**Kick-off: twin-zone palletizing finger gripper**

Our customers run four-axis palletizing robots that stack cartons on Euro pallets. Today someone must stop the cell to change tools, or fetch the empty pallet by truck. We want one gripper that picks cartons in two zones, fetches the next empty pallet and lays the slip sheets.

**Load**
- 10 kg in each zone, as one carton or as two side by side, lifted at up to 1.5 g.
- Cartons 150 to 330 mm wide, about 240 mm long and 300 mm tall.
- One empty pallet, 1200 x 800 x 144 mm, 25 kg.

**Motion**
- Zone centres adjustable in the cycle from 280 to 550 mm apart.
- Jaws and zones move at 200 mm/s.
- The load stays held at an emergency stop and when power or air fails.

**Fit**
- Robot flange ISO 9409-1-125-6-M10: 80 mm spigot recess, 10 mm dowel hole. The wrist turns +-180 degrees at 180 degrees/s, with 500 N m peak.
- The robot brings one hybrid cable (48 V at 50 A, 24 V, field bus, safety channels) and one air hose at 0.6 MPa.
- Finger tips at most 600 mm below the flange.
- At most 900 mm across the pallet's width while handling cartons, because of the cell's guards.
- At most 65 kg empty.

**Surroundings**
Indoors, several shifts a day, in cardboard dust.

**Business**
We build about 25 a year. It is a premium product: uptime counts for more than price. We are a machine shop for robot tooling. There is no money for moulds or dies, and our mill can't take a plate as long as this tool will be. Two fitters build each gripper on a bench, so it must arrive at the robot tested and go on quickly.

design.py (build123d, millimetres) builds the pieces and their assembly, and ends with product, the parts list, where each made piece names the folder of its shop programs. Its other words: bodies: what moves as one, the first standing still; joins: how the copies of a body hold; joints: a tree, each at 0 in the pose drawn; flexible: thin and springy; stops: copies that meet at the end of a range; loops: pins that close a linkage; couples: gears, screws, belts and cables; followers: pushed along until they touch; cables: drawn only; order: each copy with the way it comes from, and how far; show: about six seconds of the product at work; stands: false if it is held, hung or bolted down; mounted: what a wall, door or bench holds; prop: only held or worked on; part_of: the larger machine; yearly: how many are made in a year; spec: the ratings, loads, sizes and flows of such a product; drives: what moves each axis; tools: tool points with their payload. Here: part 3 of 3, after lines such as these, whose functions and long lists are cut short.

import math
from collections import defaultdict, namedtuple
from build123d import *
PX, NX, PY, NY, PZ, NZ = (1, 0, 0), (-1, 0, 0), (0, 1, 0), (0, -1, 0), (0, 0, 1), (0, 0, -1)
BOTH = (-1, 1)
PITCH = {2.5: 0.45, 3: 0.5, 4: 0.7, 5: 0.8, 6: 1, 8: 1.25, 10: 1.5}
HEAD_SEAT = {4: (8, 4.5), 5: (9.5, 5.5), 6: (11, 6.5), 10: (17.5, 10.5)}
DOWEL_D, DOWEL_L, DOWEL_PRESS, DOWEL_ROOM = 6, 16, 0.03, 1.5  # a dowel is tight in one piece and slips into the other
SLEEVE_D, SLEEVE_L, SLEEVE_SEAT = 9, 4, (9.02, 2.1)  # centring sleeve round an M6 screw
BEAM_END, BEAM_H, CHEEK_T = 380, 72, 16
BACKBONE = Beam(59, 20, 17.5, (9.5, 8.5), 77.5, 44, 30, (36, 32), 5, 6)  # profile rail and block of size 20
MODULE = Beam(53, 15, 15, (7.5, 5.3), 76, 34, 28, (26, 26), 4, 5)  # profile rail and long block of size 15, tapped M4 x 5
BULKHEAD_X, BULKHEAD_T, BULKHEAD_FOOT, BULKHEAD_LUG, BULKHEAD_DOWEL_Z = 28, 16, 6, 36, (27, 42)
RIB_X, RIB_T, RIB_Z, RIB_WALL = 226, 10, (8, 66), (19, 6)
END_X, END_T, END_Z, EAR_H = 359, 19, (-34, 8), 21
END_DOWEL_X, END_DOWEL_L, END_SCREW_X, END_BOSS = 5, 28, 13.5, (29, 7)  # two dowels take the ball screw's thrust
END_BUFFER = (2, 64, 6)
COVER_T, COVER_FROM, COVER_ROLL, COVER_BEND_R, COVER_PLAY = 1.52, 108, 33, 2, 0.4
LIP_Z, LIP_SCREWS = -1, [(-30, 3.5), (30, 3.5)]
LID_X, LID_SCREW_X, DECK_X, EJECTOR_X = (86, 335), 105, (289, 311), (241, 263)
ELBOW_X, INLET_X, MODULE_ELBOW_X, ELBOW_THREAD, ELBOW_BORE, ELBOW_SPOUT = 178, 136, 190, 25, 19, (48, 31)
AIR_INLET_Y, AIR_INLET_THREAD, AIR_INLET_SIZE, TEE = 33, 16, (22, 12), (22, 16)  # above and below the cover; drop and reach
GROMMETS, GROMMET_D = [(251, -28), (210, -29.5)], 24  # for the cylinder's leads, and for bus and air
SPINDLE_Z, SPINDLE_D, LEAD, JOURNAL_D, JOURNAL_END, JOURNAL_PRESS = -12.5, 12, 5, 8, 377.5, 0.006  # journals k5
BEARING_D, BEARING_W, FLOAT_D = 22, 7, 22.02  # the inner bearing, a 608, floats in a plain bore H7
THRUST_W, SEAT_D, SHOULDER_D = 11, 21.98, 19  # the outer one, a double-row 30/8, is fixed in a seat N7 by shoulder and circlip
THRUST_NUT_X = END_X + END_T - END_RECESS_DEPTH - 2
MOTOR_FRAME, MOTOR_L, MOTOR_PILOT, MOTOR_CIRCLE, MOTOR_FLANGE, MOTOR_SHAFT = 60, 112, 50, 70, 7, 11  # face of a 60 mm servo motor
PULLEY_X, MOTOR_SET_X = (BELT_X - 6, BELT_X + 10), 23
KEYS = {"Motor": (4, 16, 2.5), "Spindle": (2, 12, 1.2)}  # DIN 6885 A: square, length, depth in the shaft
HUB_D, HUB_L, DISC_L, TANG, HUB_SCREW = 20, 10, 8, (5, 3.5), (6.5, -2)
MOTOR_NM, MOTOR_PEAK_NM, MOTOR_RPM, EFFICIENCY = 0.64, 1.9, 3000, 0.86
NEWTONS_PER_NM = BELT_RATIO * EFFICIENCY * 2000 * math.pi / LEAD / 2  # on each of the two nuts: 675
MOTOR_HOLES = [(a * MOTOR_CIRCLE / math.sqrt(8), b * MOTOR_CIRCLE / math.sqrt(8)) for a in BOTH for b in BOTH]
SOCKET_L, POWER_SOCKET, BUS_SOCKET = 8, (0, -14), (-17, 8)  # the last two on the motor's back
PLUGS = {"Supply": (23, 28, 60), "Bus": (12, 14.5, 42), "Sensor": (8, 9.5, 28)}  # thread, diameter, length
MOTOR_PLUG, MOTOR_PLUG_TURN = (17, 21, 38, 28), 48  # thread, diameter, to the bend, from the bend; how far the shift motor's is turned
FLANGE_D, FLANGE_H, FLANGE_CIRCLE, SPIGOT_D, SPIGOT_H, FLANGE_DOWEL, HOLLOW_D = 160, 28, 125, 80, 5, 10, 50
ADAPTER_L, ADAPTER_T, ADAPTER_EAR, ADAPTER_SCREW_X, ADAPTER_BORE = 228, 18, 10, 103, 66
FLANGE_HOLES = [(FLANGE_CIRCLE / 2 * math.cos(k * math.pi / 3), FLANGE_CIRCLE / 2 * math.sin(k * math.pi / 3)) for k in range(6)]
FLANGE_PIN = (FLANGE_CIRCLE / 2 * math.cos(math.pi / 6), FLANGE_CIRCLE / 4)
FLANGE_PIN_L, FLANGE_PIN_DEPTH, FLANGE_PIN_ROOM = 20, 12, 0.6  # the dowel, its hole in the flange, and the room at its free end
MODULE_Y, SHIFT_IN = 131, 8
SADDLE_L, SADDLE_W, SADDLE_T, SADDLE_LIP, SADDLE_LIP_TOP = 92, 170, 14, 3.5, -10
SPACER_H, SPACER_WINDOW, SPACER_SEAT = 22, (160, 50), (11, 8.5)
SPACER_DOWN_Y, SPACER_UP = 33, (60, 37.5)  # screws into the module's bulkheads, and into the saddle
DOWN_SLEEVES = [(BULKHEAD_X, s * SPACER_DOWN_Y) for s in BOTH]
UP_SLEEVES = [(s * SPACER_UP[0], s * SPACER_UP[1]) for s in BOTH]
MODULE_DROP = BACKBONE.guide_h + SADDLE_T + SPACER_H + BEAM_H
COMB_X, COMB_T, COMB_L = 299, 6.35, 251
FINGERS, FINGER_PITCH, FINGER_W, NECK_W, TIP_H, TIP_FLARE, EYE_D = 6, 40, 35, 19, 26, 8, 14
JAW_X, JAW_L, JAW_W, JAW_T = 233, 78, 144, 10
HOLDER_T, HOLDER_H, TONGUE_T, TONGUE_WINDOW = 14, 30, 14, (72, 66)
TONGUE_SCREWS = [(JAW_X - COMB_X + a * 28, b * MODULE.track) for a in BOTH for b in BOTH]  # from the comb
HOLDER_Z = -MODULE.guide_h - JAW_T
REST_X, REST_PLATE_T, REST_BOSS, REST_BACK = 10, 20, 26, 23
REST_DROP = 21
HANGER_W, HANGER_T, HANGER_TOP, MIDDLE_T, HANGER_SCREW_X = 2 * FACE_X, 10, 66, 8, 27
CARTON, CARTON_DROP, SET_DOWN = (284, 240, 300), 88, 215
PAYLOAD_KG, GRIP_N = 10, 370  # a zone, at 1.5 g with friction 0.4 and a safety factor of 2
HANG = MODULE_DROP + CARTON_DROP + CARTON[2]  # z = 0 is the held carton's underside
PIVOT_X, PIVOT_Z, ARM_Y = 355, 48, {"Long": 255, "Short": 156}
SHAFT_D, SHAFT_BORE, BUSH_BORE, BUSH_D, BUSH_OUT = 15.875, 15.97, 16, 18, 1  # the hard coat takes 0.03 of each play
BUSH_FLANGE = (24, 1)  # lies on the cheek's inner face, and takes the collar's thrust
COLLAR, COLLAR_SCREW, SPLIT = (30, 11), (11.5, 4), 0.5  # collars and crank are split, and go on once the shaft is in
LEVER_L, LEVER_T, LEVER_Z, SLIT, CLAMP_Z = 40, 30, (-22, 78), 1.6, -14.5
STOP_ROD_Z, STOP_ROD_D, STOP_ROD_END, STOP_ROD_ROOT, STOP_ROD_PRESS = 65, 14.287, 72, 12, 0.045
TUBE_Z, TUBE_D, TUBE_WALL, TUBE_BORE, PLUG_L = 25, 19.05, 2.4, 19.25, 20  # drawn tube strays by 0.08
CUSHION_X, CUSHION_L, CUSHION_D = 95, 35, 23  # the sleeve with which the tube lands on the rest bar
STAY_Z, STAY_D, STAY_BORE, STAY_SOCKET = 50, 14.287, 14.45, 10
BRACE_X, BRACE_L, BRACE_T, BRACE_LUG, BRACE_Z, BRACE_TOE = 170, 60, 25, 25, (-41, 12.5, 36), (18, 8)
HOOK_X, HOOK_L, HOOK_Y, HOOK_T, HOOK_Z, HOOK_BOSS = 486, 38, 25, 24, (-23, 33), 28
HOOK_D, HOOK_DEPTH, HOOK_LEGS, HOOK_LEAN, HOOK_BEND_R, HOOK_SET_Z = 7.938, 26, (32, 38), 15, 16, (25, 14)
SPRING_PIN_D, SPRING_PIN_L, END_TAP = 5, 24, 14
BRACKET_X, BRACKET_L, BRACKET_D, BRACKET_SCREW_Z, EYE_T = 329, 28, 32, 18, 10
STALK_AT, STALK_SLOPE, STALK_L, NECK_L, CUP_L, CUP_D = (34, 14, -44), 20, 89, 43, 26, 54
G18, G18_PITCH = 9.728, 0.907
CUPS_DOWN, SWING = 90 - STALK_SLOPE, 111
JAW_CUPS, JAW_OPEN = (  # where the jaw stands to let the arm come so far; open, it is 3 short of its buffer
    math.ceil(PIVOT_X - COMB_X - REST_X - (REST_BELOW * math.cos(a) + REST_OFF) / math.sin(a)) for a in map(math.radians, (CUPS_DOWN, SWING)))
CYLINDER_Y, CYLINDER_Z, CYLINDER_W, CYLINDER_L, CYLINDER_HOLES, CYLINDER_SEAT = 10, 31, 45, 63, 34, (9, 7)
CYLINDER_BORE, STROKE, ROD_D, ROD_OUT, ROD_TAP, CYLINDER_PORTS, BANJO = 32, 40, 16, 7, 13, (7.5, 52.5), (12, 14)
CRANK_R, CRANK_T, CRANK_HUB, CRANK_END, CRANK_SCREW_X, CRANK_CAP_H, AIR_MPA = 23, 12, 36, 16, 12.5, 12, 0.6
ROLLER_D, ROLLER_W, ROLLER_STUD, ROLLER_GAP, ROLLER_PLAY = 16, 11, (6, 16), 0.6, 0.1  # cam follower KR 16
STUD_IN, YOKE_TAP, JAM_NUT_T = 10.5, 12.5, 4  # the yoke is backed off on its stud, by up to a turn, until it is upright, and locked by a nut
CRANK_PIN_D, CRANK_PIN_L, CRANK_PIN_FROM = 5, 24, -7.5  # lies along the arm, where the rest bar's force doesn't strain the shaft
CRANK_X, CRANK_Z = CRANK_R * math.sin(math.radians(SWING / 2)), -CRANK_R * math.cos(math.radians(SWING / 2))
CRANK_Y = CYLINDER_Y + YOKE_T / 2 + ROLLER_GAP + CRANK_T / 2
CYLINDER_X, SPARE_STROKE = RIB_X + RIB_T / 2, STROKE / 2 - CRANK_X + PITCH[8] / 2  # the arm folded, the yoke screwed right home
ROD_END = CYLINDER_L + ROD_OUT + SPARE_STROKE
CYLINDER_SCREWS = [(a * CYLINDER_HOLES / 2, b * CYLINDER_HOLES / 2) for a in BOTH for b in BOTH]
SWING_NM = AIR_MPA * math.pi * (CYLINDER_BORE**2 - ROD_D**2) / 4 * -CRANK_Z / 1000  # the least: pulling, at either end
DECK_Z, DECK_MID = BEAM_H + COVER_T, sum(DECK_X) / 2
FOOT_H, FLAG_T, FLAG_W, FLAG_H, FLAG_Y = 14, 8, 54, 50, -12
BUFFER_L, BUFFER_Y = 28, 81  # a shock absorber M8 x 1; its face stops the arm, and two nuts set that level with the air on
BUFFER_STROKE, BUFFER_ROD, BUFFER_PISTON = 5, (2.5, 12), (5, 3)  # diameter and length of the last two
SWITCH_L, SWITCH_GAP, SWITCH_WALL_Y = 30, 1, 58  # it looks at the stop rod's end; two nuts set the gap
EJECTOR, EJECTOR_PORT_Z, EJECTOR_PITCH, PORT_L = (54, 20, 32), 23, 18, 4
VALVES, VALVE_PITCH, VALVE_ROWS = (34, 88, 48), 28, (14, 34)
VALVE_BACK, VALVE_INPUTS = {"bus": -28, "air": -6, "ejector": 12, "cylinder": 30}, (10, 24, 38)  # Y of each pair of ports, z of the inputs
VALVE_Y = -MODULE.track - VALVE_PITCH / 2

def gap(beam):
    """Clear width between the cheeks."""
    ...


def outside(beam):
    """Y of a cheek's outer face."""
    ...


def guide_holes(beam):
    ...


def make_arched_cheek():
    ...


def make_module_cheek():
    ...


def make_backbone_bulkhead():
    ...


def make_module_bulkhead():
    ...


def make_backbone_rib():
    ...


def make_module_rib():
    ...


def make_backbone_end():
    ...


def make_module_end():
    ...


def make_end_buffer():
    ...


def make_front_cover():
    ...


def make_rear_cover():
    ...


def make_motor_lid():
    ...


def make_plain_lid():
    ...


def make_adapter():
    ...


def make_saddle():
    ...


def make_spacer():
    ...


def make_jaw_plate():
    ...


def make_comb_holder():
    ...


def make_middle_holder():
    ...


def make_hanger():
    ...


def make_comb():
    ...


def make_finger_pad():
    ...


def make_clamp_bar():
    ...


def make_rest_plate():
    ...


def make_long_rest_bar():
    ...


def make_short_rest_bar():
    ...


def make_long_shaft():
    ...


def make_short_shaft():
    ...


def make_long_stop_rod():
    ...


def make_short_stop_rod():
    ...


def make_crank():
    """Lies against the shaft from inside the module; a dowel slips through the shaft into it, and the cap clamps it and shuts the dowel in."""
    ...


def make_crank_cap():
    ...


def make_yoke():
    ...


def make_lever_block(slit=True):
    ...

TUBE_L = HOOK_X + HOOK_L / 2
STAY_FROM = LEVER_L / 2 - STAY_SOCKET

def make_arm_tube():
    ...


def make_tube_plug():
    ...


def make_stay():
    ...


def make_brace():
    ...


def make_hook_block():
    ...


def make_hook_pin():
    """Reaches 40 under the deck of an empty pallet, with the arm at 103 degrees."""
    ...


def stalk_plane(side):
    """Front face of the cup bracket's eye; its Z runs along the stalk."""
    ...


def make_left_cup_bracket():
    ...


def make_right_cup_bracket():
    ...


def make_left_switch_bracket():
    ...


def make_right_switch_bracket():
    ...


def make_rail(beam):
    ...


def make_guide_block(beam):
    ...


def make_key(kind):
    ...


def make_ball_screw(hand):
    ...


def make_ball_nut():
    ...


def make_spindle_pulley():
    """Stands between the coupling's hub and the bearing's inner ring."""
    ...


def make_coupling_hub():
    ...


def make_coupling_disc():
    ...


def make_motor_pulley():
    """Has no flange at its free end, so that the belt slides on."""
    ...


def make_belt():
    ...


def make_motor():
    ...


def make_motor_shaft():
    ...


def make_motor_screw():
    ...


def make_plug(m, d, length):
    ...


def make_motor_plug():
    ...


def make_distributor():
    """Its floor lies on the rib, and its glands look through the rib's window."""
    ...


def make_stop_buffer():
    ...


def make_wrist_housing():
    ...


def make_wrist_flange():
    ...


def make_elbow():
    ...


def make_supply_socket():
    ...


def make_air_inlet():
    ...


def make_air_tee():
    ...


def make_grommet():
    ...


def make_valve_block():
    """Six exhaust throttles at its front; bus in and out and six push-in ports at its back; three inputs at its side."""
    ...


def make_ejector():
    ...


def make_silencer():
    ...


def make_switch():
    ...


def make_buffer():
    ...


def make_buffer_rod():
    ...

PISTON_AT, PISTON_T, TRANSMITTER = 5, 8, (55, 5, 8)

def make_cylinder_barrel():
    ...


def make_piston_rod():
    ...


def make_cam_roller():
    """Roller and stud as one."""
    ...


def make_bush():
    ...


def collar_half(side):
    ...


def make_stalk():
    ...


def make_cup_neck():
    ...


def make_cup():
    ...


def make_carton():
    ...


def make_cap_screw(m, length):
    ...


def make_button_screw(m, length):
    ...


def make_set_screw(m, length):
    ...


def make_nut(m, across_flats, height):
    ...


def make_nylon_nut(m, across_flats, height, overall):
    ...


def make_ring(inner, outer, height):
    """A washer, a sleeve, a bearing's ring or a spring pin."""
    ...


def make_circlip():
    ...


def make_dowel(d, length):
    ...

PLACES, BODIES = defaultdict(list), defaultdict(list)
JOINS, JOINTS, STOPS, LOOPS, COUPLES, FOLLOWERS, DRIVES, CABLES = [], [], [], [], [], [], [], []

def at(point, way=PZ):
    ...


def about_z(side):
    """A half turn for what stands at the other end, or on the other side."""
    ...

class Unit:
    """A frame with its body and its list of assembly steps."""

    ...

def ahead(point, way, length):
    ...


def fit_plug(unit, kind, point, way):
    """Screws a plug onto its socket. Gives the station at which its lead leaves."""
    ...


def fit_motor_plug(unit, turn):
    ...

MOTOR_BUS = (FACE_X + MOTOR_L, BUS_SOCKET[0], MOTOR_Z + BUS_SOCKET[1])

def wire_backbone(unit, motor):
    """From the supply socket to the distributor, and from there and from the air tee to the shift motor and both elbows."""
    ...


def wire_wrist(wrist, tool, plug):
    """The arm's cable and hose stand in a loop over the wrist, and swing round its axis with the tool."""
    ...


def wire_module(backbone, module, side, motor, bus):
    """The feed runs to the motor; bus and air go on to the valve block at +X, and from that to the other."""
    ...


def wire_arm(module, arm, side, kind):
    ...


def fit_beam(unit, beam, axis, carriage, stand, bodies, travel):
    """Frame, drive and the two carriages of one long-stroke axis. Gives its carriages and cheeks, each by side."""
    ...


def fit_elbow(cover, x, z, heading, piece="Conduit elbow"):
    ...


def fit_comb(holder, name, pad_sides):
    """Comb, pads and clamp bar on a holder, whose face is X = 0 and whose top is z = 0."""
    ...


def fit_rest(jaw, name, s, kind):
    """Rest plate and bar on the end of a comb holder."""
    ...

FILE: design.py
def fit_arm(module, name, side, kind, jaw_joint, cheeks):
    """One swing arm with its cylinder, valves, ejector and switch, at the module's end that side names."""
    hand, out, x_way = "Right" if side > 0 else "Left", outside(MODULE), (side, 0, 0)
    valves = Pos(side * DECK_MID, VALVE_Y, DECK_Z) * (Location() if side > 0 else Pos(0, 0, VALVES[2]) * Rot(0, 180, 0))  # inputs toward the ejector
    module.fit("Valve block", valves, PZ, 60)
    module.insert("Cap screw M4x60", [(side * x, -MODULE.track, DECK_Z + VALVES[2]) for x in DECK_X], PZ)
    flag = module.part(aside=True)
    flag.first(f"{hand} switch bracket", Pos(side * DECK_MID, MODULE.track, DECK_Z))
    x, z = side * PIVOT_X, PIVOT_Z + STOP_ROD_Z
    flag.insert("Arm switch", [(x, STOP_ROD_END - SWITCH_GAP, z)], PY, SWITCH_L + 5)
    flag.insert("Thin nut M8", [(x, SWITCH_WALL_Y, z)], NY, 20)
    flag.insert("Thin nut M8", [(x, SWITCH_WALL_Y + FLAG_T, z)], PY, 10)
    stop_x = PIVOT_X + STOP_ROD_D / 2
    absorber = flag.part(at((side * stop_x, BUFFER_Y, z), (-side, 0, 0)), aside=True)
    buffer, plunger = absorber.add("Arm buffer"), absorber.add("Buffer rod", body=name + " buffer")
    absorber.steps.append({"put": [buffer, plunger]})
    absorber.insert("Thin nut M8", [(0, 0, stop_x - BEAM_END + FLAG_T)], PZ, 15)
    flag.take(absorber, name + " absorber", (-side, 0, 0), BUFFER_L)
    flag.insert("Thin nut M8", [(side * BEAM_END, BUFFER_Y, z)], x_way, 15)
    module.take(flag, name + " switch", PZ, 60)
    module.insert("Cap screw M4x20", [(side * x, MODULE.track, DECK_Z + FOOT_H - HEAD_SEAT[4][1]) for x in DECK_X], PZ)
    ejector = module.part(Pos(side * sum(EJECTOR_X) / 2, MODULE.track, DECK_Z) * about_z(side), aside=True)
    ejector.first("Ejector")
    ejector.insert("Silencer", [(EJECTOR[0] / 2, 0, EJECTOR_PORT_Z)], PX, 15)
    module.take(ejector, name + " ejector", PZ, 60)
    module.insert("Cap screw M4x40", [(side * x, MODULE.track, DECK_Z + EJECTOR[2]) for x in EJECTOR_X], PZ)

    for s in BOTH:
        JOINS.append([module.fit("Shaft bush", at((side * PIVOT_X, s * gap(MODULE) / 2, PIVOT_Z), (0, -s, 0)), (0, -s, 0), 25), cheeks[s], "press"])

    # Later, with the lid off and the crank dropped, rib and cylinder lift out together; the arm stays in its bushes.
    cylinder = module.part(Pos(side * CYLINDER_X, CYLINDER_Y, CYLINDER_Z) * about_z(side), aside=True)
    piston = cylinder.part(body=name + " piston")
    unit = cylinder.add("Cylinder barrel", Rot(0 if side > 0 else 180, 0, 0)), piston.add("Piston rod")
    cylinder.steps.append({"put": list(unit)})
    piston.insert("Set screw M8x25", [(ROD_END + JAM_NUT_T + STUD_IN, 0, 0)], PX, 20)
    piston.insert("Jam nut M8", [(ROD_END, 0, 0)], PX, 20)
    piston.fit("Yoke", Pos(ROD_END + JAM_NUT_T, 0, 0), PX, 20)
    module.take(cylinder, name + " cylinder", x_way, BEAM_END - RIB_X)
    module.insert("Cap screw M5x65", [(side * (CYLINDER_X + CYLINDER_L - CYLINDER_SEAT[1]), CYLINDER_Y + y, CYLINDER_Z + z) for y, z in CYLINDER_SCREWS], x_way, BEAM_END - RIB_X)

    pivot = module.part(Pos(side * PIVOT_X, 0, PIVOT_Z), name)
    arm = pivot.part(Pos(0, ARM_Y[kind], 0) * about_z(-side), aside=True)
    outward, inward = (0, -side, 0), (0, side, 0)
    face, back = -side * LEVER_T / 2, -LEVER_L / 2
    lever = arm.first("Lever block")
    stop = arm.fit(f"{kind} stop rod", at((0, face, STOP_ROD_Z), inward), inward, 40)
    shaft = arm.fit(f"{kind} shaft", Location(Plane((0, face, 0), x_dir=PX, z_dir=inward)), inward, 40)
    pin = arm.fit("Spring pin", at((-SPRING_PIN_L / 2, 0, 0), PX), NX, 40)
    JOINS.extend([[stop, lever, "press"], [shaft, lever, "clamp"], [pin, lever, "press"]])
    arm.fit("Wide washer M6", at((0, face, 0), outward), outward, 10)
    arm.insert("Button screw M6x12", [(0, face - side * 1.6, 0)], outward)
    arm.insert("Cap screw M5x25", [(back + HEAD_SEAT[5][1], 0, CLAMP_Z)], NX)
    tube = arm.part(Pos(0, 0, TUBE_Z), aside=True)
    pipe = tube.first("Arm tube")
    JOINS.append([tube.fit("Tube plug", at((0, 0, 0), PX), NX, 30), pipe, "glue"])
    JOINS.append([tube.fit("Tube cushion", at((CUSHION_X, 0, 0), PX), NX, CUSHION_X + CUSHION_L + 5), pipe, "glue"])
    arm.take(tube, name + " tube", PX, 30)
    arm.fit("Wide washer M6", at((back, 0, TUBE_Z), NX), NX, 10)
    arm.insert("Button screw M6x35", [(back - 1.6, 0, TUBE_Z)], NX)
    arm.fit("Stay", at((STAY_FROM, 0, STAY_Z), PX), PX, 30)
    arm.insert("Cap screw M6x35", [(back + HEAD_SEAT[6][1], 0, STAY_Z)], NX)
    brace = arm.fit("Brace", Pos(BRACE_X, 0, TUBE_Z), PX, TUBE_L - BRACE_X + BRACE_L)
    arm.insert("Button screw M6x25", [(BRACE_X + BRACE_L / 2, 0, STAY_Z)], PX, 40)
    JOINS.append([arm.fit("Spring pin", at((BRACE_X, -SPRING_PIN_L / 2, TUBE_Z), PY), PY, 30), brace, "press"])

    picker = arm.part(Pos(BRACKET_X, 0, TUBE_Z), aside=True)
    bracket = picker.first(f"{hand} cup bracket")
    stalk = picker.part(Location(stalk_plane(-side)))
    stalk.fit("Cup stalk", Location(), PZ, 40)
    stalk.insert("Thin nut M12", [(0, 0, -EYE_T)], NZ, 22)
    stalk.fit("Cup neck", Pos(0, 0, STALK_L), PZ, 15)
    stalk.fit("Suction cup", Pos(0, 0, STALK_L + NECK_L), PZ, 15)
    arm.take(picker, name + " picker", PX, TUBE_L - BRACKET_X + BRACKET_L)
    arm.insert("Cap screw M4x25", [(BRACKET_X, 9, TUBE_Z + BRACKET_SCREW_Z)], PY, 30)
    arm.insert("Lock nut M4", [(BRACKET_X, -9, TUBE_Z + BRACKET_SCREW_Z)], NY, 15)
    JOINS.append([bracket, pipe, "clamp"])
    hook = arm.fit("Hook block", Pos(HOOK_X, 0, TUBE_Z) * about_z(-side), PX, 50)
    JOINS.append([arm.fit("Spring pin", at((HOOK_X, 0, TUBE_Z - SPRING_PIN_L / 2)), PZ, 40), hook, "press"])
    arm.fit("Hook pin", Pos(HOOK_X, -side * HOOK_Y, TUBE_Z + HOOK_Z[1] - HOOK_DEPTH), PZ, 40)
    arm.insert("Set screw M5x6", [(HOOK_X, -side * (HOOK_Y + HOOK_D / 2 + 6), TUBE_Z + z) for z in HOOK_SET_Z], outward, 20)
    module.take(arm, name, PY, 2 * out + 30)

    clamp = pivot.part(Pos(0, CRANK_Y, 0) * about_z(-side))
    crank = clamp.part(aside=True)
    hub = crank.first("Crank")
    crank.insert("Cam roller", [(CRANK_X, side * CRANK_T / 2, CRANK_Z)], inward, 20)
    crank.insert("Thin nut M6", [(CRANK_X, -side * CRANK_T / 2, CRANK_Z)], outward, 10)
    module.slip(crank, name + " crank", (0, ROLLER_W + ROLLER_PLAY, 0), (-side * (SHAFT_BORE / 2 + SPLIT), 0, 0), (0, 0, -140))
    clamp.fit("Dowel 5x24", at((CRANK_PIN_FROM, 0, 0), PX), NX, 50)
    cap = clamp.fit("Crank cap", Rot(0, -90, 0), NX, 40)
    clamp.insert("Cap screw M4x16", [(HEAD_SEAT[4][1] - CRANK_CAP_H, 0, s * CRANK_SCREW_X) for s in BOTH], NX)
    JOINS.extend([half, shaft, "clamp"] for half in (hub, cap))
    for s in BOTH:
        collar = pivot.part(Pos(0, s * (gap(MODULE) / 2 - BUSH_FLANGE[1] - 0.1 - COLLAR[1] / 2), 0))
        halves = collar.add("Collar base"), collar.add("Collar cap")
        collar.steps.append({"put": [halves[0]], "path": [collar.way((0, 0, -9)), collar.way((side * 50, 0, 0))]})
        collar.steps.append({"put": [halves[1]], "path": [collar.way((0, 0, 9)), collar.way((side * 50, 0, 0))]})
        collar.insert("Cap screw M4x12", [(a * COLLAR_SCREW[0], 0, COLLAR_SCREW[1]) for a in BOTH], PZ, 20)
        JOINS.extend([half, shaft, "clamp"] for half in halves)

    wire_arm(module, arm, side, kind)
    module.joint(name, "hinge", name, (side * PIVOT_X, 0, PIVOT_Z), (0, -side, 0), range=[0, SWING], after={jaw_joint: JAW_OPEN})
    cylinder.joint(name + " piston", "slide", name + " piston", (PISTON_AT, 0, 0), PX)
    absorber.joint(name + " buffer", "slide", name + " buffer", (0, 0, 0), PZ, range=[0, BUFFER_STROKE])
    FOLLOWERS.append({"joint": name + " buffer", "between": [plunger, stop], "toward": 1})
    LOOPS.append({"between": [name + " piston", name], "type": "slot", "at": pivot.point((-side * CRANK_X, CYLINDER_Y, CRANK_Z)), "axis": pivot.way(PY), "along": list(PZ)})
    STOPS.append({"joint": name, "at": 0, "between": [stop, buffer]})
    DRIVES.append({"joint": name, "by": list(unit), "rated": round(SWING_NM, 1), "peak": round(SWING_NM, 1), "speed": 120})


BUFFER_X = END_X - END_BUFFER[0]
JAW_TRAVEL = [HANGER_W / 2 + END_BUFFER[0] + JAW_L / 2 - JAW_X, BUFFER_X - JAW_L / 2 - JAW_X]
SHIFT_TRAVEL = [-SHIFT_IN, BUFFER_X - SADDLE_L / 2 - MODULE_Y]


def fit_module(letter, frame, backbone, side):
    module, axis = Unit(frame, f"module {letter}"), f"clamp {letter}"
    jaws = {1: f"jaw {letter}1", -1: f"jaw {letter}2"}
    plates, cheeks = fit_beam(module, MODULE, axis, "Jaw plate", JAW_X, jaws, JAW_TRAVEL)
    feed, bus = fit_motor_plug(module, 0), fit_plug(module, "Bus", MOTOR_BUS, PX)
    middle = module.part(Pos(-COMB_T / 2, 0, HOLDER_Z))
    stop = middle.part(aside=True)
    holder, buffers = stop.first("Middle holder"), {}
    for s in BOTH:
        buffers[s] = stop.fit("End buffer", Location(Plane((COMB_T / 2 + s * HANGER_W / 2, 0, MIDDLE_T / 2), x_dir=PY, z_dir=(s, 0, 0))), (s, 0, 0), 10)
        JOINS.append([buffers[s], holder, "glue"])
    middle.take(stop, f"middle holder {letter}", NZ, 50)
    module.insert("Cap screw M5x20", [(a * HANGER_SCREW_X, b * (outside(MODULE) + HANGER_T / 2), HOLDER_Z) for a in BOTH for b in BOTH], NZ)
    combs, bars = {0: fit_comb(middle, f"middle comb {letter}", BOTH)}, {}
    STOPS.append({"joint": axis, "at": JAW_TRAVEL[0], "between": [plates[1], buffers[1]]})
    for s, kind in ((1, "Long"), (-1, "Short")):
        jaw = module.part(about_z(s) * Pos(COMB_X, 0, HOLDER_Z), jaws[s])
        jaw.fit("Comb holder", Location(), NZ, 50)
        jaw.insert("Cap screw M6x16", [(x, y, HEAD_SEAT[6][1] - TONGUE_T) for x, y in TONGUE_SCREWS], NZ)
        combs[s] = fit_comb(jaw, f"comb {letter}{s:+}", [-1])
        bars[kind] = fit_rest(jaw, f"rest {letter}{s:+}", s, kind)
        cover = module.part(Pos(0, 0, BEAM_H), aside=True)
        cover.first("Motor lid" if s > 0 else "Plain lid")
        cover.insert("Grommet", [(s * x, y, 0) for x, y in GROMMETS], PZ, 10)
        if s > 0:
            fit_elbow(cover, MODULE_ELBOW_X, COVER_T, 180)
        module.take(cover, f"lid {letter}{s:+}", PZ, 30)
        module.insert("Button screw M4x10", [(s * LID_SCREW_X, a * MODULE.track, DECK_Z) for a in BOTH], PZ)
    module.insert("Centring sleeve", [(x, y, BEAM_H - SLEEVE_L / 2) for x, y in DOWN_SLEEVES], PZ, 10)
    module.fit("Spacer", Pos(0, 0, BEAM_H), PZ, 30)
    module.insert("Cap screw M6x25", [(a * BULKHEAD_X, b * SPACER_DOWN_Y, BEAM_H + SPACER_H - SPACER_SEAT[1]) for a in BOTH for b in BOTH], PZ)
    module.insert("Centring sleeve", [(x, y, BEAM_H + SPACER_H - SLEEVE_L / 2) for x, y in UP_SLEEVES], PZ, 10)
    fit_arm(module, f"arm {letter}2", -1, "Short", axis, cheeks)
    fit_arm(module, f"arm {letter}1", 1, "Long", axis, cheeks)
    wire_module(backbone, module, side, feed, bus)
    return module, combs, bars


def fit_tool(top):
    """The whole tool is built and wired on the bench."""
    tool = Unit(top, "backbone")
    saddles, cheeks = fit_beam(tool, BACKBONE, "shift", "Saddle", MODULE_Y, {1: "module A", -1: "module B"}, SHIFT_TRAVEL)
    STOPS.append({"joint": "shift", "at": SHIFT_TRAVEL[0], "between": [saddles[1], "Stop buffer-2"]})
    wire_backbone(tool, fit_motor_plug(tool, MOTOR_PLUG_TURN))
    tool.insert("Bus cap", [MOTOR_BUS], PX, SOCKET_L + 4)
    for s in BOTH:
        JOINS.append([tool.fit("Dowel 6x16", Pos(0, s * BACKBONE.track, BEAM_H - DOWEL_L / 2), PZ, 20), cheeks[s], "press"])
        end = tool.part(about_z(s))
        cover = end.part(aside=True)
        cover.first("Front cover" if s > 0 else "Rear cover")
        fit_elbow(cover, ELBOW_X, BEAM_H, 0)
        if s < 0:
            fit_elbow(cover, INLET_X, BEAM_H, -90, "Supply socket")
            air = cover.part(Pos(INLET_X, AIR_INLET_Y, BEAM_H))
            air.fit("Air inlet", Location(), PZ, 20)
            air.insert("Lock nut M16", [(0, 0, -COVER_T)], NZ, 20)
            air.fit("Air tee", Pos(0, 0, -AIR_INLET_SIZE[1]), NZ, 15)
        end.slip(cover, f"cover {s:+}", (8, 0, 0), (0, 0, 200))
        end.insert("Button screw M3x8", [(END_X + END_T + COVER_T, y, z) for y, z in LIP_SCREWS], PX)
    modules, combs, bars = {}, {}, {}
    for letter, s in (("A", -1), ("B", 1)):
        frame = Pos(0, s * MODULE_Y, HANG - MODULE_DROP) * about_z(s)
        modules[letter], combs[letter], bars[letter] = fit_module(letter, frame, tool, s)
        hung = Unit(frame, f"module {letter}", tool.steps)
        hung.take(modules[letter], f"module {letter}", NZ, 200)
        hung.insert("Cap screw M6x25", [(a * SPACER_UP[0], b * SPACER_UP[1], BEAM_H + SPACER_SEAT[1]) for a in BOTH for b in BOTH], NZ, 180)
    return tool, modules, combs, bars


def fit_all():
    """The adapter stays on the wrist; four screws from above, one plug and one hose connect the tool."""
    top = Location((0, 0, HANG), (0, 0, -90))
    wrist = Unit(top * Pos(0, 0, BEAM_H + ADAPTER_T), "wrist")
    housing = wrist.add("Wrist housing", Pos(0, 0, FLANGE_H))
    flange = wrist.add("Wrist flange", body="backbone")
    wrist.steps.append({"put": [housing, flange]})
    wrist.joint("wrist", "hinge", "backbone", (0, 0, 0), PZ, range=[-180, 180])
    DRIVES.append({"joint": "wrist", "by": [housing, flange], "rated": 200, "peak": 500, "speed": 180, "brake": True})
    robot = Unit(top, "backbone", wrist.steps)
    # The dowel, m6, is pushed home in the flange; the floor of the adapter's slot shuts it in.
    robot.fit("Dowel 10x20", Pos(*FLANGE_PIN, BEAM_H + ADAPTER_T + FLANGE_PIN_DEPTH - FLANGE_PIN_L), NZ, 20)
    robot.fit("Adapter", Pos(0, 0, BEAM_H), NZ, 30)
    robot.insert("Cap screw M10x20", [(x, y, BEAM_H + HEAD_SEAT[10][1]) for x, y in FLANGE_HOLES], NZ)
    tool, modules, combs, bars = fit_tool(top)
    robot.take(tool, "tool", NZ, 60)
    robot.insert("Cap screw M8x20", [(a * ADAPTER_SCREW_X, b * BACKBONE.track, BEAM_H + ADAPTER_EAR) for a in BOTH for b in BOTH], PZ, 110)
    wire_wrist(wrist, robot, fit_plug(robot, "Supply", (-INLET_X, ELBOW_SPOUT[0] - SOCKET_L, BEAM_H + ELBOW_SPOUT[1]), PY))

    load = Unit(Pos(0, -MODULE_Y, HANG - MODULE_DROP), "module A", robot.steps)
    left = (COMB_T / 2 + COMB_X - CARTON[0]) / 2
    load.fit("Carton", Pos(left, 0, -CARTON_DROP), NZ, 220, "carton")
    load.joint("carton", "slide", "carton", (COMB_X / 2, 0, -CARTON_DROP), NZ, range=[0, SET_DOWN], loose=True)
    return robot, modules, combs, bars


ROBOT, MODULES, COMBS, REST_BARS = fit_all()


def copies(name, piece):
    return [place * piece for place in PLACES[name]]


if __name__ == "__main__":
    assembly = Compound(children=[
        *copies("Adapter", make_adapter()),  # Adapter
        *copies("Arched cheek", make_arched_cheek()),  # Arched cheek
        *copies("Module cheek", make_module_cheek()),  # Module cheek
        *copies("Backbone bulkhead", make_backbone_bulkhead()),  # Backbone bulkhead
        *copies("Backbone rib", make_backbone_rib()),  # Backbone rib
        *copies("Backbone end", make_backbone_end()),  # Backbone end
        *copies("Module bulkhead", make_module_bulkhead()),  # Module bulkhead
        *copies("Module rib", make_module_rib()),  # Module rib
        *copies("Module end", make_module_end()),  # Module end
        *copies("End buffer", make_end_buffer()),  # End buffer
        *copies("Front cover", make_front_cover()),  # Front cover
        *copies("Rear cover", make_rear_cover()),  # Rear cover
        *copies("Motor lid", make_motor_lid()),  # Motor lid
        *copies("Plain lid", make_plain_lid()),  # Plain lid
        *copies("Saddle", make_saddle()),  # Saddle
        *copies("Spacer", make_spacer()),  # Spacer
        *copies("Jaw plate", make_jaw_plate()),  # Jaw plate
        *copies("Comb holder", make_comb_holder()),  # Comb holder
        *copies("Middle holder", make_middle_holder()),  # Middle holder
        *copies("Hanger", make_hanger()),  # Hanger
        *copies("Comb", make_comb()),  # Comb
        *copies("Finger pad", make_finger_pad()),  # Finger pad
        *copies("Clamp bar", make_clamp_bar()),  # Clamp bar
        *copies("Rest plate", make_rest_plate()),  # Rest plate
        *copies("Long rest bar", make_long_rest_bar()),  # Long rest bar
        *copies("Short rest bar", make_short_rest_bar()),  # Short rest bar
        *copies("Long shaft", make_long_shaft()),  # Long shaft
        *copies("Short shaft", make_short_shaft()),  # Short shaft
        *copies("Long stop rod", make_long_stop_rod()),  # Long stop rod
        *copies("Short stop rod", make_short_stop_rod()),  # Short stop rod
        *copies("Crank", make_crank()),  # Crank
        *copies("Crank cap", make_crank_cap()),  # Crank cap
        *copies("Yoke", make_yoke()),  # Yoke
        *copies("Lever block", make_lever_block()),  # Lever block
        *copies("Arm tube", make_arm_tube()),  # Arm tube
        *copies("Tube plug", make_tube_plug()),  # Tube plug
        *copies("Stay", make_stay()),  # Stay
        *copies("Brace", make_brace()),  # Brace
        *copies("Hook block", make_hook_block()),  # Hook block
        *copies("Hook pin", make_hook_pin()),  # Hook pin
        *copies("Left cup bracket", make_left_cup_bracket()),  # Left cup bracket
        *copies("Right cup bracket", make_right_cup_bracket()),  # Right cup bracket
        *copies("Left switch bracket", make_left_switch_bracket()),  # Left switch bracket
        *copies("Right switch bracket", make_right_switch_bracket()),  # Right switch bracket
        *copies("Wrist housing", make_wrist_housing()),  # Wrist housing
        *copies("Wrist flange", make_wrist_flange()),  # Wrist flange
        *copies("Rail 20", make_rail(BACKBONE)),  # Rail 20
        *copies("Rail 15", make_rail(MODULE)),  # Rail 15
        *copies("Guide block 20", make_guide_block(BACKBONE)),  # Guide block 20
        *copies("Guide block 15", make_guide_block(MODULE)),  # Guide block 15
        *copies("Left ball screw", make_ball_screw("Left")),  # Left ball screw
        *copies("Right ball screw", make_ball_screw("Right")),  # Right ball screw
        *copies("Left ball nut", make_ball_nut()),  # Left ball nut
        *copies("Right ball nut", make_ball_nut()),  # Right ball nut
        *copies("Bearing outer ring", make_ring(13.1, BEARING_D, BEARING_W)),  # Bearing outer ring
        *copies("Bearing inner ring", make_ring(JOURNAL_D, 12.5, BEARING_W)),  # Bearing inner ring
        *copies("Thrust outer ring", make_ring(13.1, BEARING_D, THRUST_W)),  # Thrust outer ring
        *copies("Thrust inner ring", make_ring(JOURNAL_D, 12.5, THRUST_W)),  # Thrust inner ring
        *copies("Circlip 22", make_circlip()),  # Circlip 22
        *copies("Coupling hub", make_coupling_hub()),  # Coupling hub
        *copies("Coupling disc", make_coupling_disc()),  # Coupling disc
        *copies("Servo motor", make_motor()),  # Servo motor
        *copies("Motor shaft", make_motor_shaft()),  # Motor shaft
        *copies("Motor screw", make_motor_screw()),  # Motor screw
        *copies("Motor key", make_key("Motor")),  # Motor key
        *copies("Spindle key", make_key("Spindle")),  # Spindle key
        *copies("Motor pulley", make_motor_pulley()),  # Motor pulley
        *copies("Spindle pulley", make_spindle_pulley()),  # Spindle pulley
        *copies("Toothed belt", make_belt()),  # Toothed belt
        *copies("Distributor", make_distributor()),  # Distributor
        *copies("Stop buffer", make_stop_buffer()),  # Stop buffer
        *copies("Conduit elbow", make_elbow()),  # Conduit elbow
        *copies("Supply socket", make_supply_socket()),  # Supply socket
        *copies("Supply plug", make_plug(*PLUGS["Supply"])),  # Supply plug
        *copies("Motor plug", make_motor_plug()),  # Motor plug
        *copies("Bus plug", make_plug(*PLUGS["Bus"])),  # Bus plug
        *copies("Bus cap", make_plug(*PLUGS["Bus"][:2], 14)),  # Bus cap
        *copies("Sensor plug", make_plug(*PLUGS["Sensor"])),  # Sensor plug
        *copies("Air inlet", make_air_inlet()),  # Air inlet
        *copies("Air tee", make_air_tee()),  # Air tee
        *copies("Lock nut M25", make_nut(ELBOW_THREAD, 30, 6)),  # Lock nut M25
        *copies("Lock nut M16", make_nut(AIR_INLET_THREAD, 19, 5)),  # Lock nut M16
        *copies("Grommet", make_grommet()),  # Grommet
        *copies("Valve block", make_valve_block()),  # Valve block
        *copies("Ejector", make_ejector()),  # Ejector
        *copies("Silencer", make_silencer()),  # Silencer
        *copies("Arm switch", make_switch()),  # Arm switch
        *copies("Arm buffer", make_buffer()),  # Arm buffer
        *copies("Buffer rod", make_buffer_rod()),  # Buffer rod
        *copies("Cylinder barrel", make_cylinder_barrel()),  # Cylinder barrel
        *copies("Piston rod", make_piston_rod()),  # Piston rod
        *copies("Cam roller", make_cam_roller()),  # Cam roller
        *copies("Shaft bush", make_bush()),  # Shaft bush
        *copies("Collar base", collar_half(-1)),  # Collar base
        *copies("Collar cap", collar_half(1)),  # Collar cap
        *copies("Tube cushion", make_ring(TUBE_D + 0.15, CUSHION_D, CUSHION_L)),  # Tube cushion
        *copies("Cup stalk", make_stalk()),  # Cup stalk
        *copies("Cup neck", make_cup_neck()),  # Cup neck
        *copies("Suction cup", make_cup()),  # Suction cup
        *copies("Carton", make_carton()),  # Carton
        *copies("Spring pin", make_ring(3.4, SPRING_PIN_D, SPRING_PIN_L)),  # Spring pin
        *copies("Wide washer M6", make_ring(6.4, 18, 1.6)),  # Wide washer M6
        *copies("Lock nut M4", make_nylon_nut(4, 7, 3.2, 5)),  # Lock nut M4
        *copies("Lock nut M8", make_nylon_nut(8, 13, 6.8, 9.2)),  # Lock nut M8
        *copies("Thin nut M6", make_nut(6, 10, 3.2)),  # Thin nut M6
        *copies("Thin nut M8", make_nut(8, 13, 4)),  # Thin nut M8
        *copies("Jam nut M8", make_nut(8, 13, JAM_NUT_T)),  # Jam nut M8
        *copies("Thin nut M12", make_nut(12, 18, 6)),  # Thin nut M12
        *copies("Centring sleeve", make_ring(6.4, SLEEVE_D, SLEEVE_L)),  # Centring sleeve
        *copies("Dowel 5x24", make_dowel(CRANK_PIN_D, CRANK_PIN_L)),  # Dowel 5x24
        *copies("Dowel 6x16", make_dowel(DOWEL_D, DOWEL_L)),  # Dowel 6x16
        *copies("Dowel 6x28", make_dowel(DOWEL_D, END_DOWEL_L)),  # Dowel 6x28
        *copies("Dowel 10x20", make_dowel(FLANGE_DOWEL, FLANGE_PIN_L)),  # Dowel 10x20
        *copies("Button screw M3x8", make_button_screw(3, 8)),  # Button screw M3x8
        *copies("Button screw M4x10", make_button_screw(4, 10)),  # Button screw M4x10
        *copies("Button screw M6x12", make_button_screw(6, 12)),  # Button screw M6x12
        *copies("Button screw M6x25", make_button_screw(6, 25)),  # Button screw M6x25
        *copies("Button screw M6x35", make_button_screw(6, 35)),  # Button screw M6x35
        *copies("Button screw M8x25", make_button_screw(8, 25)),  # Button screw M8x25
        *copies("Cap screw M2.5x8", make_cap_screw(2.5, 8)),  # Cap screw M2.5x8
        *copies("Cap screw M4x10", make_cap_screw(4, 10)),  # Cap screw M4x10
        *copies("Cap screw M4x12", make_cap_screw(4, 12)),  # Cap screw M4x12
        *copies("Cap screw M4x16", make_cap_screw(4, 16)),  # Cap screw M4x16
        *copies("Cap screw M4x20", make_cap_screw(4, 20)),  # Cap screw M4x20
        *copies("Cap screw M4x25", make_cap_screw(4, 25)),  # Cap screw M4x25
        *copies("Cap screw M4x40", make_cap_screw(4, 40)),  # Cap screw M4x40
        *copies("Cap screw M4x60", make_cap_screw(4, 60)),  # Cap screw M4x60
        *copies("Cap screw M5x14", make_cap_screw(5, 14)),  # Cap screw M5x14
        *copies("Cap screw M5x16", make_cap_screw(5, 16)),  # Cap screw M5x16
        *copies("Cap screw M5x20", make_cap_screw(5, 20)),  # Cap screw M5x20
        *copies("Cap screw M5x25", make_cap_screw(5, 25)),  # Cap screw M5x25
        *copies("Cap screw M5x30", make_cap_screw(5, 30)),  # Cap screw M5x30
        *copies("Cap screw M5x65", make_cap_screw(5, 65)),  # Cap screw M5x65
        *copies("Cap screw M6x16", make_cap_screw(6, 16)),  # Cap screw M6x16
        *copies("Cap screw M6x20", make_cap_screw(6, 20)),  # Cap screw M6x20
        *copies("Cap screw M6x25", make_cap_screw(6, 25)),  # Cap screw M6x25
        *copies("Cap screw M6x35", make_cap_screw(6, 35)),  # Cap screw M6x35
        *copies("Cap screw M8x20", make_cap_screw(8, 20)),  # Cap screw M8x20
        *copies("Cap screw M10x20", make_cap_screw(10, 20)),  # Cap screw M10x20
        *copies("Set screw M4x5", make_set_screw(4, 5)),  # Set screw M4x5
        *copies("Set screw M5x6", make_set_screw(5, 6)),  # Set screw M5x6
        *copies("Set screw M8x25", make_set_screw(8, 25)),  # Set screw M8x25
    ])

def thread(male, d, pitch, start, end):
    return {"male": male, "d": d, "pitch": pitch, "from": list(start), "to": list(end)}


def made(folder, finish, material="aluminium 6061-T6", **more):
    return {"folder": folder, "material": material, "finish": finish, **more}


def bought(name, finish, material, grams, *threads):
    return {"bought": name, "finish": finish, "material": material, "grams": grams, **({"threads": list(threads)} if threads else {})}


def socket_thread(m, point, way):
    return thread(True, m, 1, point, ahead(point, way, SOCKET_L))


def plug_thread(m):
    return thread(False, m, 1, (0, 0, 0), (0, 0, SOCKET_L + 1))


def guide_threads(beam):
    return [thread(False, beam.screw, PITCH[beam.screw], (x, y, -beam.guide_h), (x, y, beam.screw_depth - beam.guide_h)) for x, y in guide_holes(beam)]


GOLD, BRIGHT, DARK, BLACK = "#b9a04f anodised aluminium", "aluminium", "#474d55 anodised aluminium", "#2b2e33 anodised aluminium"
STANDARD = {"Cap screw": "ISO4762", "Button screw": "ISO7380", "Set screw": "ISO4026"}
STUD = thread(True, JOURNAL_D, PITCH[8], (THRUST_NUT_X, 0, 0), (JOURNAL_END, 0, 0))
GLAND = thread(True, ELBOW_THREAD, 1.5, (0, 0, 0), (0, 0, -9))
SERVO = "servo motor 48 V 200 W, 60 mm frame, keyed shaft, IP65, with bus driver, SS1 and STO, encoder and brake"
CYLINDER = "compact air cylinder, double acting, non-rotating rod, bore 32, stroke 40, with bumpers, two swivel fittings and position transmitter 24 V"
ABSORBER = "adjustable hydraulic shock absorber M8 x 1, stroke 5, 1 J, for 30 kg at 0.25 m/s, with return spring and fixed stop"
BEARING = "sealed ball bearing 608, 8 x 22 x 7"
THRUST = "sealed double-row angular contact ball bearing 30/8, 8 x 22 x 11"
OLDHAM = "Oldham coupling 20, clamp hubs, bores 8, 3 N m"
COLLAR_UNIT = "two-piece clamp collar 5/8 in"
WRIST = "hollow-shaft rotary actuator with cycloidal reducer: the wrist of the palletizing arm"
STRONG, STEEL = "aluminium 7075-T6", "alloy steel 42CrMo4"
ARMS = [f"arm {letter}{k}" for letter in "AB" for k in (1, 2)]

product = {
    "name": "Twin-zone palletizing finger gripper",
    "yearly": 25,
    "pieces": {
        "Adapter": made("adapter", DARK),
        "Arched cheek": made("arched_cheek", GOLD),
        "Module cheek": made("module_cheek", GOLD),
        **{f"{kind} {what}": made(f"{kind.lower()}_{what}", BRIGHT) for kind in ("Backbone", "Module") for what in ("bulkhead", "rib", "end")},
        "End buffer": made("end_buffer", "black rubber", "rubber NBR"),
        "Front cover": made("front_cover", BRIGHT, "aluminium 5052-H32"),
        "Rear cover": made("rear_cover", BRIGHT, "aluminium 5052-H32"),
        "Motor lid": made("motor_lid", BRIGHT, "aluminium 5052-H32"),
        "Plain lid": made("plain_lid", BRIGHT, "aluminium 5052-H32"),
        "Saddle": made("saddle", BRIGHT),
        "Spacer": made("spacer", DARK),
        "Jaw plate": made("jaw_plate", BLACK),
        "Comb holder": made("comb_holder", BRIGHT),
        "Middle holder": made("middle_holder", BRIGHT),
        "Hanger": made("hanger", BRIGHT),
        "Comb": made("comb", BLACK, STRONG),
        "Finger pad": made("finger_pad", "black rubber", "rubber NBR"),
        "Clamp bar": made("clamp_bar", BRIGHT),
        "Rest plate": made("rest_plate", BRIGHT),
        **{f"{kind} rest bar": made(f"{kind.lower()}_rest_bar", "nickel", STEEL) for kind in ARM_Y},
        **{f"{kind} shaft": made(f"{kind.lower()}_shaft", BRIGHT, STRONG) for kind in ARM_Y},
        **{f"{kind} stop rod": made(f"{kind.lower()}_stop_rod", BRIGHT, STRONG) for kind in ARM_Y},
        "Crank": made("crank", BRIGHT),
        "Crank cap": made("crank_cap", BRIGHT),
        "Yoke": made("yoke", DARK, STRONG),
        "Lever block": made("lever_block", GOLD),
        "Arm tube": made("arm_tube", DARK),
        "Tube plug": made("tube_plug", BRIGHT),
        "Stay": made("stay", BRIGHT),
        "Brace": made("brace", GOLD),
        "Hook block": made("hook_block", GOLD),
        "Hook pin": made("hook_pin", "stainless steel", "stainless steel 304"),
        **{f"{hand} cup bracket": made(f"{hand.lower()}_cup_bracket", "black plastic", "PA12") for hand in ("Left", "Right")},
        **{f"{hand} switch bracket": made(f"{hand.lower()}_switch_bracket", "#3d434c plastic", "PA12") for hand in ("Left", "Right")},
        "Wrist housing": bought(WRIST, "#50565e paint", "aluminium", 4000),
        "Wrist flange": bought(WRIST, "#42464e paint", "steel", 2000, *[thread(False, 10, PITCH[10], (x, y, 0), (x, y, 18)) for x, y in FLANGE_HOLES]),
        "Rail 20": bought("profile rail, size 20 x 716", "stainless steel", "steel", 1500),
        "Rail 15": bought("profile rail, size 15 x 716", "stainless steel", "steel", 930),
        "Guide block 20": bought("sealed ball guide block, size 20", "stainless steel", "steel", 350, *guide_threads(BACKBONE)),
        "Guide block 15": bought("sealed ball guide block, size 15, long", "stainless steel", "steel", 220, *guide_threads(MODULE)),
        **{f"{hand} ball screw": bought(f"ball screw 12 x 5, {hand.lower()} hand, machined ends, nut with wipers", "steel", "steel", 270, STUD) for hand in ("Left", "Right")},
        **{f"{hand} ball nut": bought(f"ball screw 12 x 5, {hand.lower()} hand, machined ends, nut with wipers", "steel", "steel", 120) for hand in ("Left", "Right")},
        "Bearing outer ring": bought(BEARING, "steel", "steel", 9),
        "Bearing inner ring": bought(BEARING, "steel", "steel", 3),
        "Thrust outer ring": bought(THRUST, "steel", "steel", 14),
        "Thrust inner ring": bought(THRUST, "steel", "steel", 6),
        "Circlip 22": {**bought("circlip DIN 472 22 x 1", "blackened steel", "spring steel", 1), "flexible": True},
        "Coupling hub": bought(OLDHAM, BRIGHT, "aluminium", 7, thread(False, 2.5, PITCH[2.5], (HUB_L / 2, HUB_SCREW[0], SPLIT), (HUB_L / 2, HUB_SCREW[0], 7.5))),
        "Coupling disc": bought(OLDHAM, "black plastic", "acetal", 2),
        "Servo motor": bought(SERVO, "black paint", "aluminium", 1070, *[thread(False, 4, PITCH[4], (0, y, z), (MOTOR_FLANGE, y, z)) for y, z in MOTOR_HOLES],
                              socket_thread(MOTOR_PLUG[0], (MOTOR_L, *POWER_SOCKET), PX), socket_thread(PLUGS["Bus"][0], (MOTOR_L, *BUS_SOCKET), PX)),
        "Motor shaft": bought(SERVO, "steel", "steel", 80),
        "Motor screw": bought("cap screw M4 x 25 with captive washer", "blackened steel", "steel", 3.5, thread(True, 4, PITCH[4], (0, 0, -4), (0, 0, -24.2))),
        **{f"{kind} key": bought(f"parallel key DIN 6885 A {size} x {size} x {length}", "steel", "steel", round(size**2 * length * 0.0075, 1)) for kind, (size, length, _) in KEYS.items()},
        "Motor pulley": bought("toothed pulley HTD 3M, 24 teeth, bore 11 with keyway", BRIGHT, "aluminium", 14, thread(False, 4, PITCH[4], (MOTOR_SET_X, 0, 10), (MOTOR_SET_X, 0, MOTOR_SHAFT / 2))),
        "Spindle pulley": bought("toothed pulley HTD 3M, 30 teeth, bore 8 with keyway", BRIGHT, "aluminium", 20),
        "Toothed belt": bought("toothed belt HTD 183-3M-9", "black rubber", "rubber", 5),
        "Distributor": bought("terminal box IP65 with four cable glands, terminals 57 A and three slow fuses 8 A", "dark grey plastic", "PA6", 190),
        "Stop buffer": bought("stop screw M6 with polyurethane tip", "zinc steel", "steel", 25, thread(True, 6, PITCH[6], (0, 0, 0), (0, 0, -10))),
        "Conduit elbow": bought("conduit elbow M25 x 1.5, 90 deg", "#25282d plastic", "PA6", 45, GLAND),
        "Supply socket": bought("angled hybrid panel socket M23, keyed, 4 x 28 A, 24 V, safety and bus contacts, M25 x 1.5", "#25282d paint", "zinc", 130, GLAND,
                                socket_thread(PLUGS["Supply"][0], (ELBOW_SPOUT[0] - SOCKET_L, 0, ELBOW_SPOUT[1]), PX)),
        "Supply plug": bought("hybrid plug M23, keyed, 4 x 28 A, 24 V, safety and bus contacts", "#25282d paint", "zinc", 110, plug_thread(PLUGS["Supply"][0])),
        "Motor plug": bought("angled hybrid plug M17, keyed, 20 A, with 24 V, safety and bus contacts", "nickel", "zinc", 55, plug_thread(MOTOR_PLUG[0])),
        "Bus plug": bought("plug M12, keyed, for bus and 24 V", "black plastic", "PA6", 12, plug_thread(PLUGS["Bus"][0])),
        "Bus cap": bought("screw cap M12", "black plastic", "PA6", 2, plug_thread(PLUGS["Bus"][0])),
        "Sensor plug": bought("sensor plug M8, keyed", "black plastic", "PA6", 4, plug_thread(PLUGS["Sensor"][0])),
        "Air inlet": bought("bulkhead push-in fitting 8, M16 x 1.5, G1/8 inside", "nickel", "brass", 30, thread(True, AIR_INLET_THREAD, 1.5, (0, 0, 0), (0, 0, -AIR_INLET_SIZE[1])),
                            thread(False, G18, G18_PITCH, (0, 0, -AIR_INLET_SIZE[1]), (0, 0, 8 - AIR_INLET_SIZE[1]))),
        "Air tee": bought("push-in swivel tee 6, G1/8", "black plastic", "PA6", 12, thread(True, G18, G18_PITCH, (0, 0, 0), (0, 0, 6))),
        "Lock nut M25": bought("gland lock nut M25 x 1.5", "black plastic", "PA6", 3, thread(False, ELBOW_THREAD, 1.5, (0, 0, 0), (0, 0, 6))),
        "Lock nut M16": bought("lock nut M16 x 1.5", "nickel", "brass", 5, thread(False, AIR_INLET_THREAD, 1.5, (0, 0, 0), (0, 0, 5))),
        "Grommet": bought("grommet 24 x 20", "black rubber", "rubber", 2),
        "Valve block": bought("field-bus valve terminal IP65, 24 V: one 5/3 valve with closed centre and throttles, two 3/2 valves, 1 W a coil, three inputs", "#b4c2cc paint", "aluminium", 260,
                              *[socket_thread(PLUGS["Bus"][0], (-VALVES[0] / 2, VALVE_BACK["bus"], z), NX) for z in VALVE_ROWS],
                              *[socket_thread(PLUGS["Sensor"][0], (0, VALVES[1] / 2, z), PY) for z in VALVE_INPUTS]),
        "Ejector": bought("vacuum ejector with filter, non-return valve, blow-off port that opens only under pressure, and vacuum switch", "#d6bd62 paint", "aluminium", 60, thread(False, G18, G18_PITCH, (EJECTOR[0] / 2, 0, EJECTOR_PORT_Z), (EJECTOR[0] / 2 - 8, 0, EJECTOR_PORT_Z))),
        "Silencer": bought("silencer G1/8", "white plastic", "HDPE", 4, thread(True, G18, G18_PITCH, (0, 0, 0), (0, 0, -6))),
        "Arm switch": bought("inductive proximity switch M8 x 1 x 30, 24 V, 2 mm on all metals", "stainless steel", "stainless steel", 10, thread(True, 8, 1, (0, 0, 0), (0, 0, -SWITCH_L))),
        "Arm buffer": bought(ABSORBER, "nickel", "steel", 9, thread(True, 8, 1, (0, 0, 0), (0, 0, -BUFFER_L))),
        "Buffer rod": bought(ABSORBER, "stainless steel", "steel", 1),
        "Cylinder barrel": bought(CYLINDER, BRIGHT, "aluminium", 220),
        "Piston rod": bought(CYLINDER, "stainless steel", "steel", 100, thread(False, 8, PITCH[8], (ROD_END, 0, 0), (ROD_END - ROD_TAP, 0, 0))),
        "Cam roller": bought("sealed cam follower KR 16", "steel", "steel", 19, thread(True, 6, PITCH[6], (0, 0, -ROLLER_STUD[1] / 2), (0, 0, -ROLLER_STUD[1]))),
        "Shaft bush": bought("flanged polymer plain bearing 16 x 18 x 18", "dark grey plastic", "acetal", 2),
        "Collar base": bought(COLLAR_UNIT, BRIGHT, "aluminium", 7, *[thread(False, 4, PITCH[4], (s * COLLAR_SCREW[0], 0, -SPLIT), (s * COLLAR_SCREW[0], 0, -9.5)) for s in BOTH]),
        "Collar cap": bought(COLLAR_UNIT, BRIGHT, "aluminium", 6),
        "Tube cushion": bought("polyurethane tube 19 x 23, 90 Shore A, 35 long", "black rubber", "polyurethane rubber", 5),
        "Cup stalk": bought("spring plunger M12 x 1 for a suction cup, G1/8", BRIGHT, "aluminium", 70, thread(True, 12, 1, (0, 0, 0), (0, 0, -22)), thread(True, G18, G18_PITCH, (0, 0, STALK_L), (0, 0, STALK_L + 7))),
        "Cup neck": bought("flexible joint G1/8 for a suction cup", "#3a4048 plastic", "PA6", 25, thread(False, G18, G18_PITCH, (0, 0, 0), (0, 0, 9)), thread(True, G18, G18_PITCH, (0, 0, NECK_L), (0, 0, NECK_L + 7))),
        "Suction cup": bought("bellows suction cup 50 with G1/8 fitting", "#ece8e2 plastic", "silicone", 18, thread(False, G18, G18_PITCH, (0, 0, 0), (0, 0, 9))),
        "Carton": {**bought("carton 284 x 240 x 300", "#f2c55c paint", "card", 400), "prop": True},
        "Spring pin": bought("spring pin ISO 8752 5 x 24", "blackened steel", "spring steel", 2),
        "Wide washer M6": bought("washer ISO 7093 M6", "zinc steel", "steel", 3),
        "Lock nut M4": {"bought": "ISO10511 M4"},
        "Lock nut M8": {"bought": "ISO7040 M8"},
        "Thin nut M6": {"bought": "ISO4035 M6"},
        "Thin nut M8": {"bought": "ISO4035 M8x1"},
        "Jam nut M8": {"bought": "ISO4035 M8"},
        "Thin nut M12": {"bought": "ISO4035 M12x1"},
        "Centring sleeve": bought("centring sleeve 9 h7 x 6.4 x 4", "stainless steel", "stainless steel", 1),
        "Dowel 5x24": {"bought": "ISO2338 5x24"},
        "Dowel 6x16": {"bought": "ISO2338 6x16"},
        "Dowel 6x28": bought("pull-out dowel ISO 8735 6 m6 x 28", "steel", "steel", 6),
        "Dowel 10x20": {"bought": "ISO2338 10x20"},
        **{name: {"bought": f"{STANDARD[kind]} {name.split()[-1]}"} for name in PLACES for kind in STANDARD if name.startswith(kind)},
        **{name: {"bought": f"ISO7380 {name.split()[-1]}", "finish": "zinc steel"} for name in PLACES if name.startswith("Button screw M6")},
    },
    "bodies": BODIES,
    "joins": JOINS,
    "joints": JOINTS,
    "stops": STOPS,
    "loops": LOOPS,
    "couples": COUPLES,
    "followers": FOLLOWERS,
    "drives": DRIVES,
    # Supply, from the cell's cabinet along the arm's dress pack: one hybrid cable and one hose, plugged in on the rear cover
    #   48 V, 50 A, on two cores of 2.5 mm2 and two 28 A contacts a pole: three servo motors, each 5 A and 15 A for a second, 45 A together
    #   24 V, 2 A, always on: field bus, motor logic and encoders (3 x 0.1 A), brakes (3 x 0.25 A), valve terminals and 12 sensors (0.5 A)
    #   24 V, 1 A, through the safety relay: the 16 valve coils (0.04 A each)
    #   air, 0.6 MPa, through the cell's soft-start and dump valve: hose of 8 to the inlet, of 6 to the valve blocks, of 4 to cylinders, ejectors and cups
    # Distributor: a hybrid cable of 9 (48 V on 1 mm2 behind a slow fuse of 8 A, both 24 V rails, two stop channels, bus) to each motor;
    # those to the modules run with their hose in a braided sleeve. The clamp motor passes bus and both 24 V rails on to the valve blocks.
    # Each motor's own driver reads its multi-turn encoder and switches its brake; the brake is on without current.
    # Grip: the driver's torque limit is fixed below the jaws' strength. They close fast to 10 mm from the carton, then creep with the torque
    # for one carton; if force over travel shows two, the torque is doubled. The brake then closes on the sprung fingers,
    # and only its report frees the lift: in transit the brake holds the grip, not the motor, also if the power fails.
    # Valve block: swing (two hoses to the cylinder), vacuum and blow-off (two to the ejector, one on to the cup); the last block's air outlet is blanked.
    # Its inputs: the cylinder's position transmitter, which gives the arm's angle and frees the lift of a pallet, the vacuum switch and the arm switch.
    # The cell's stop button works a two-channel safety relay. The motors stop under control and close their brakes (SS1), and lose torque 0.2 s later (STO).
    # The coils' rail is cut at once and the supply hose is vented; each swing valve springs to its closed centre, so the arm stops where it is and keeps its pallet.
    # The wrist's motor, brake and encoder are wired inside the arm.
    "cables": CABLES,
    "order": ROBOT.steps,
    "tools": [{"on": COMBS[k][0], "at": MODULES[k].point((0, 0, HOLDER_Z - COMB_L)), "payload_kg": PAYLOAD_KG} for k in "AB"],
    "show": [
        {"move": {"wrist": 40, "shift": 100, "clamp B": -130}, "seconds": 1.4},
        {"move": {"clamp A": 15, "clamp B": 15}, "seconds": 0.8},
        {"move": {"carton": SET_DOWN}, "seconds": 0.7},
        {"move": {"clamp A": JAW_CUPS, "clamp B": JAW_CUPS, **dict.fromkeys(ARMS, CUPS_DOWN)}, "seconds": 1},
        {"move": {"clamp A": JAW_OPEN, "clamp B": JAW_OPEN}, "seconds": 0.5},
        {"move": dict.fromkeys(ARMS, SWING), "seconds": 0.6},
        {"move": dict.fromkeys(ARMS, 0), "seconds": 1.2},
    ],
    "stands": False,
    "mounted": ["Wrist housing-1"],
    "part_of": "palletizing robot",
    "spec": {
        "grams": 61000,
        "volts": 48,
        "flows": [{"of": "air", "bar": 10 * AIR_MPA, "bore": 4, "in": ROBOT.point((-INLET_X, -AIR_INLET_Y, BEAM_H + AIR_INLET_SIZE[0] - 2)),
                   "out": ROBOT.point((s * (TEE[1] - 2) - INLET_X, -AIR_INLET_Y, BEAM_H - AIR_INLET_SIZE[1] - TEE[0]))} for s in BOTH],
        "mates": [["Adapter-1", f"PCD {FLANGE_CIRCLE}"]],
        "loads": [
            {"on": COMBS["B"][1], "newtons": GRIP_N, "way": PX, "at": MODULES["B"].point((COMB_X, 0, HOLDER_Z - COMB_L + TIP_H / 2))},
            {"on": REST_BARS["B"]["Long"], "newtons": round(MOTOR_PEAK_NM * NEWTONS_PER_NM), "way": PX, "at": MODULES["B"].point((COMB_X + REST_X, ARM_Y["Long"], HOLDER_Z - REST_DROP))},
        ],
    },
}
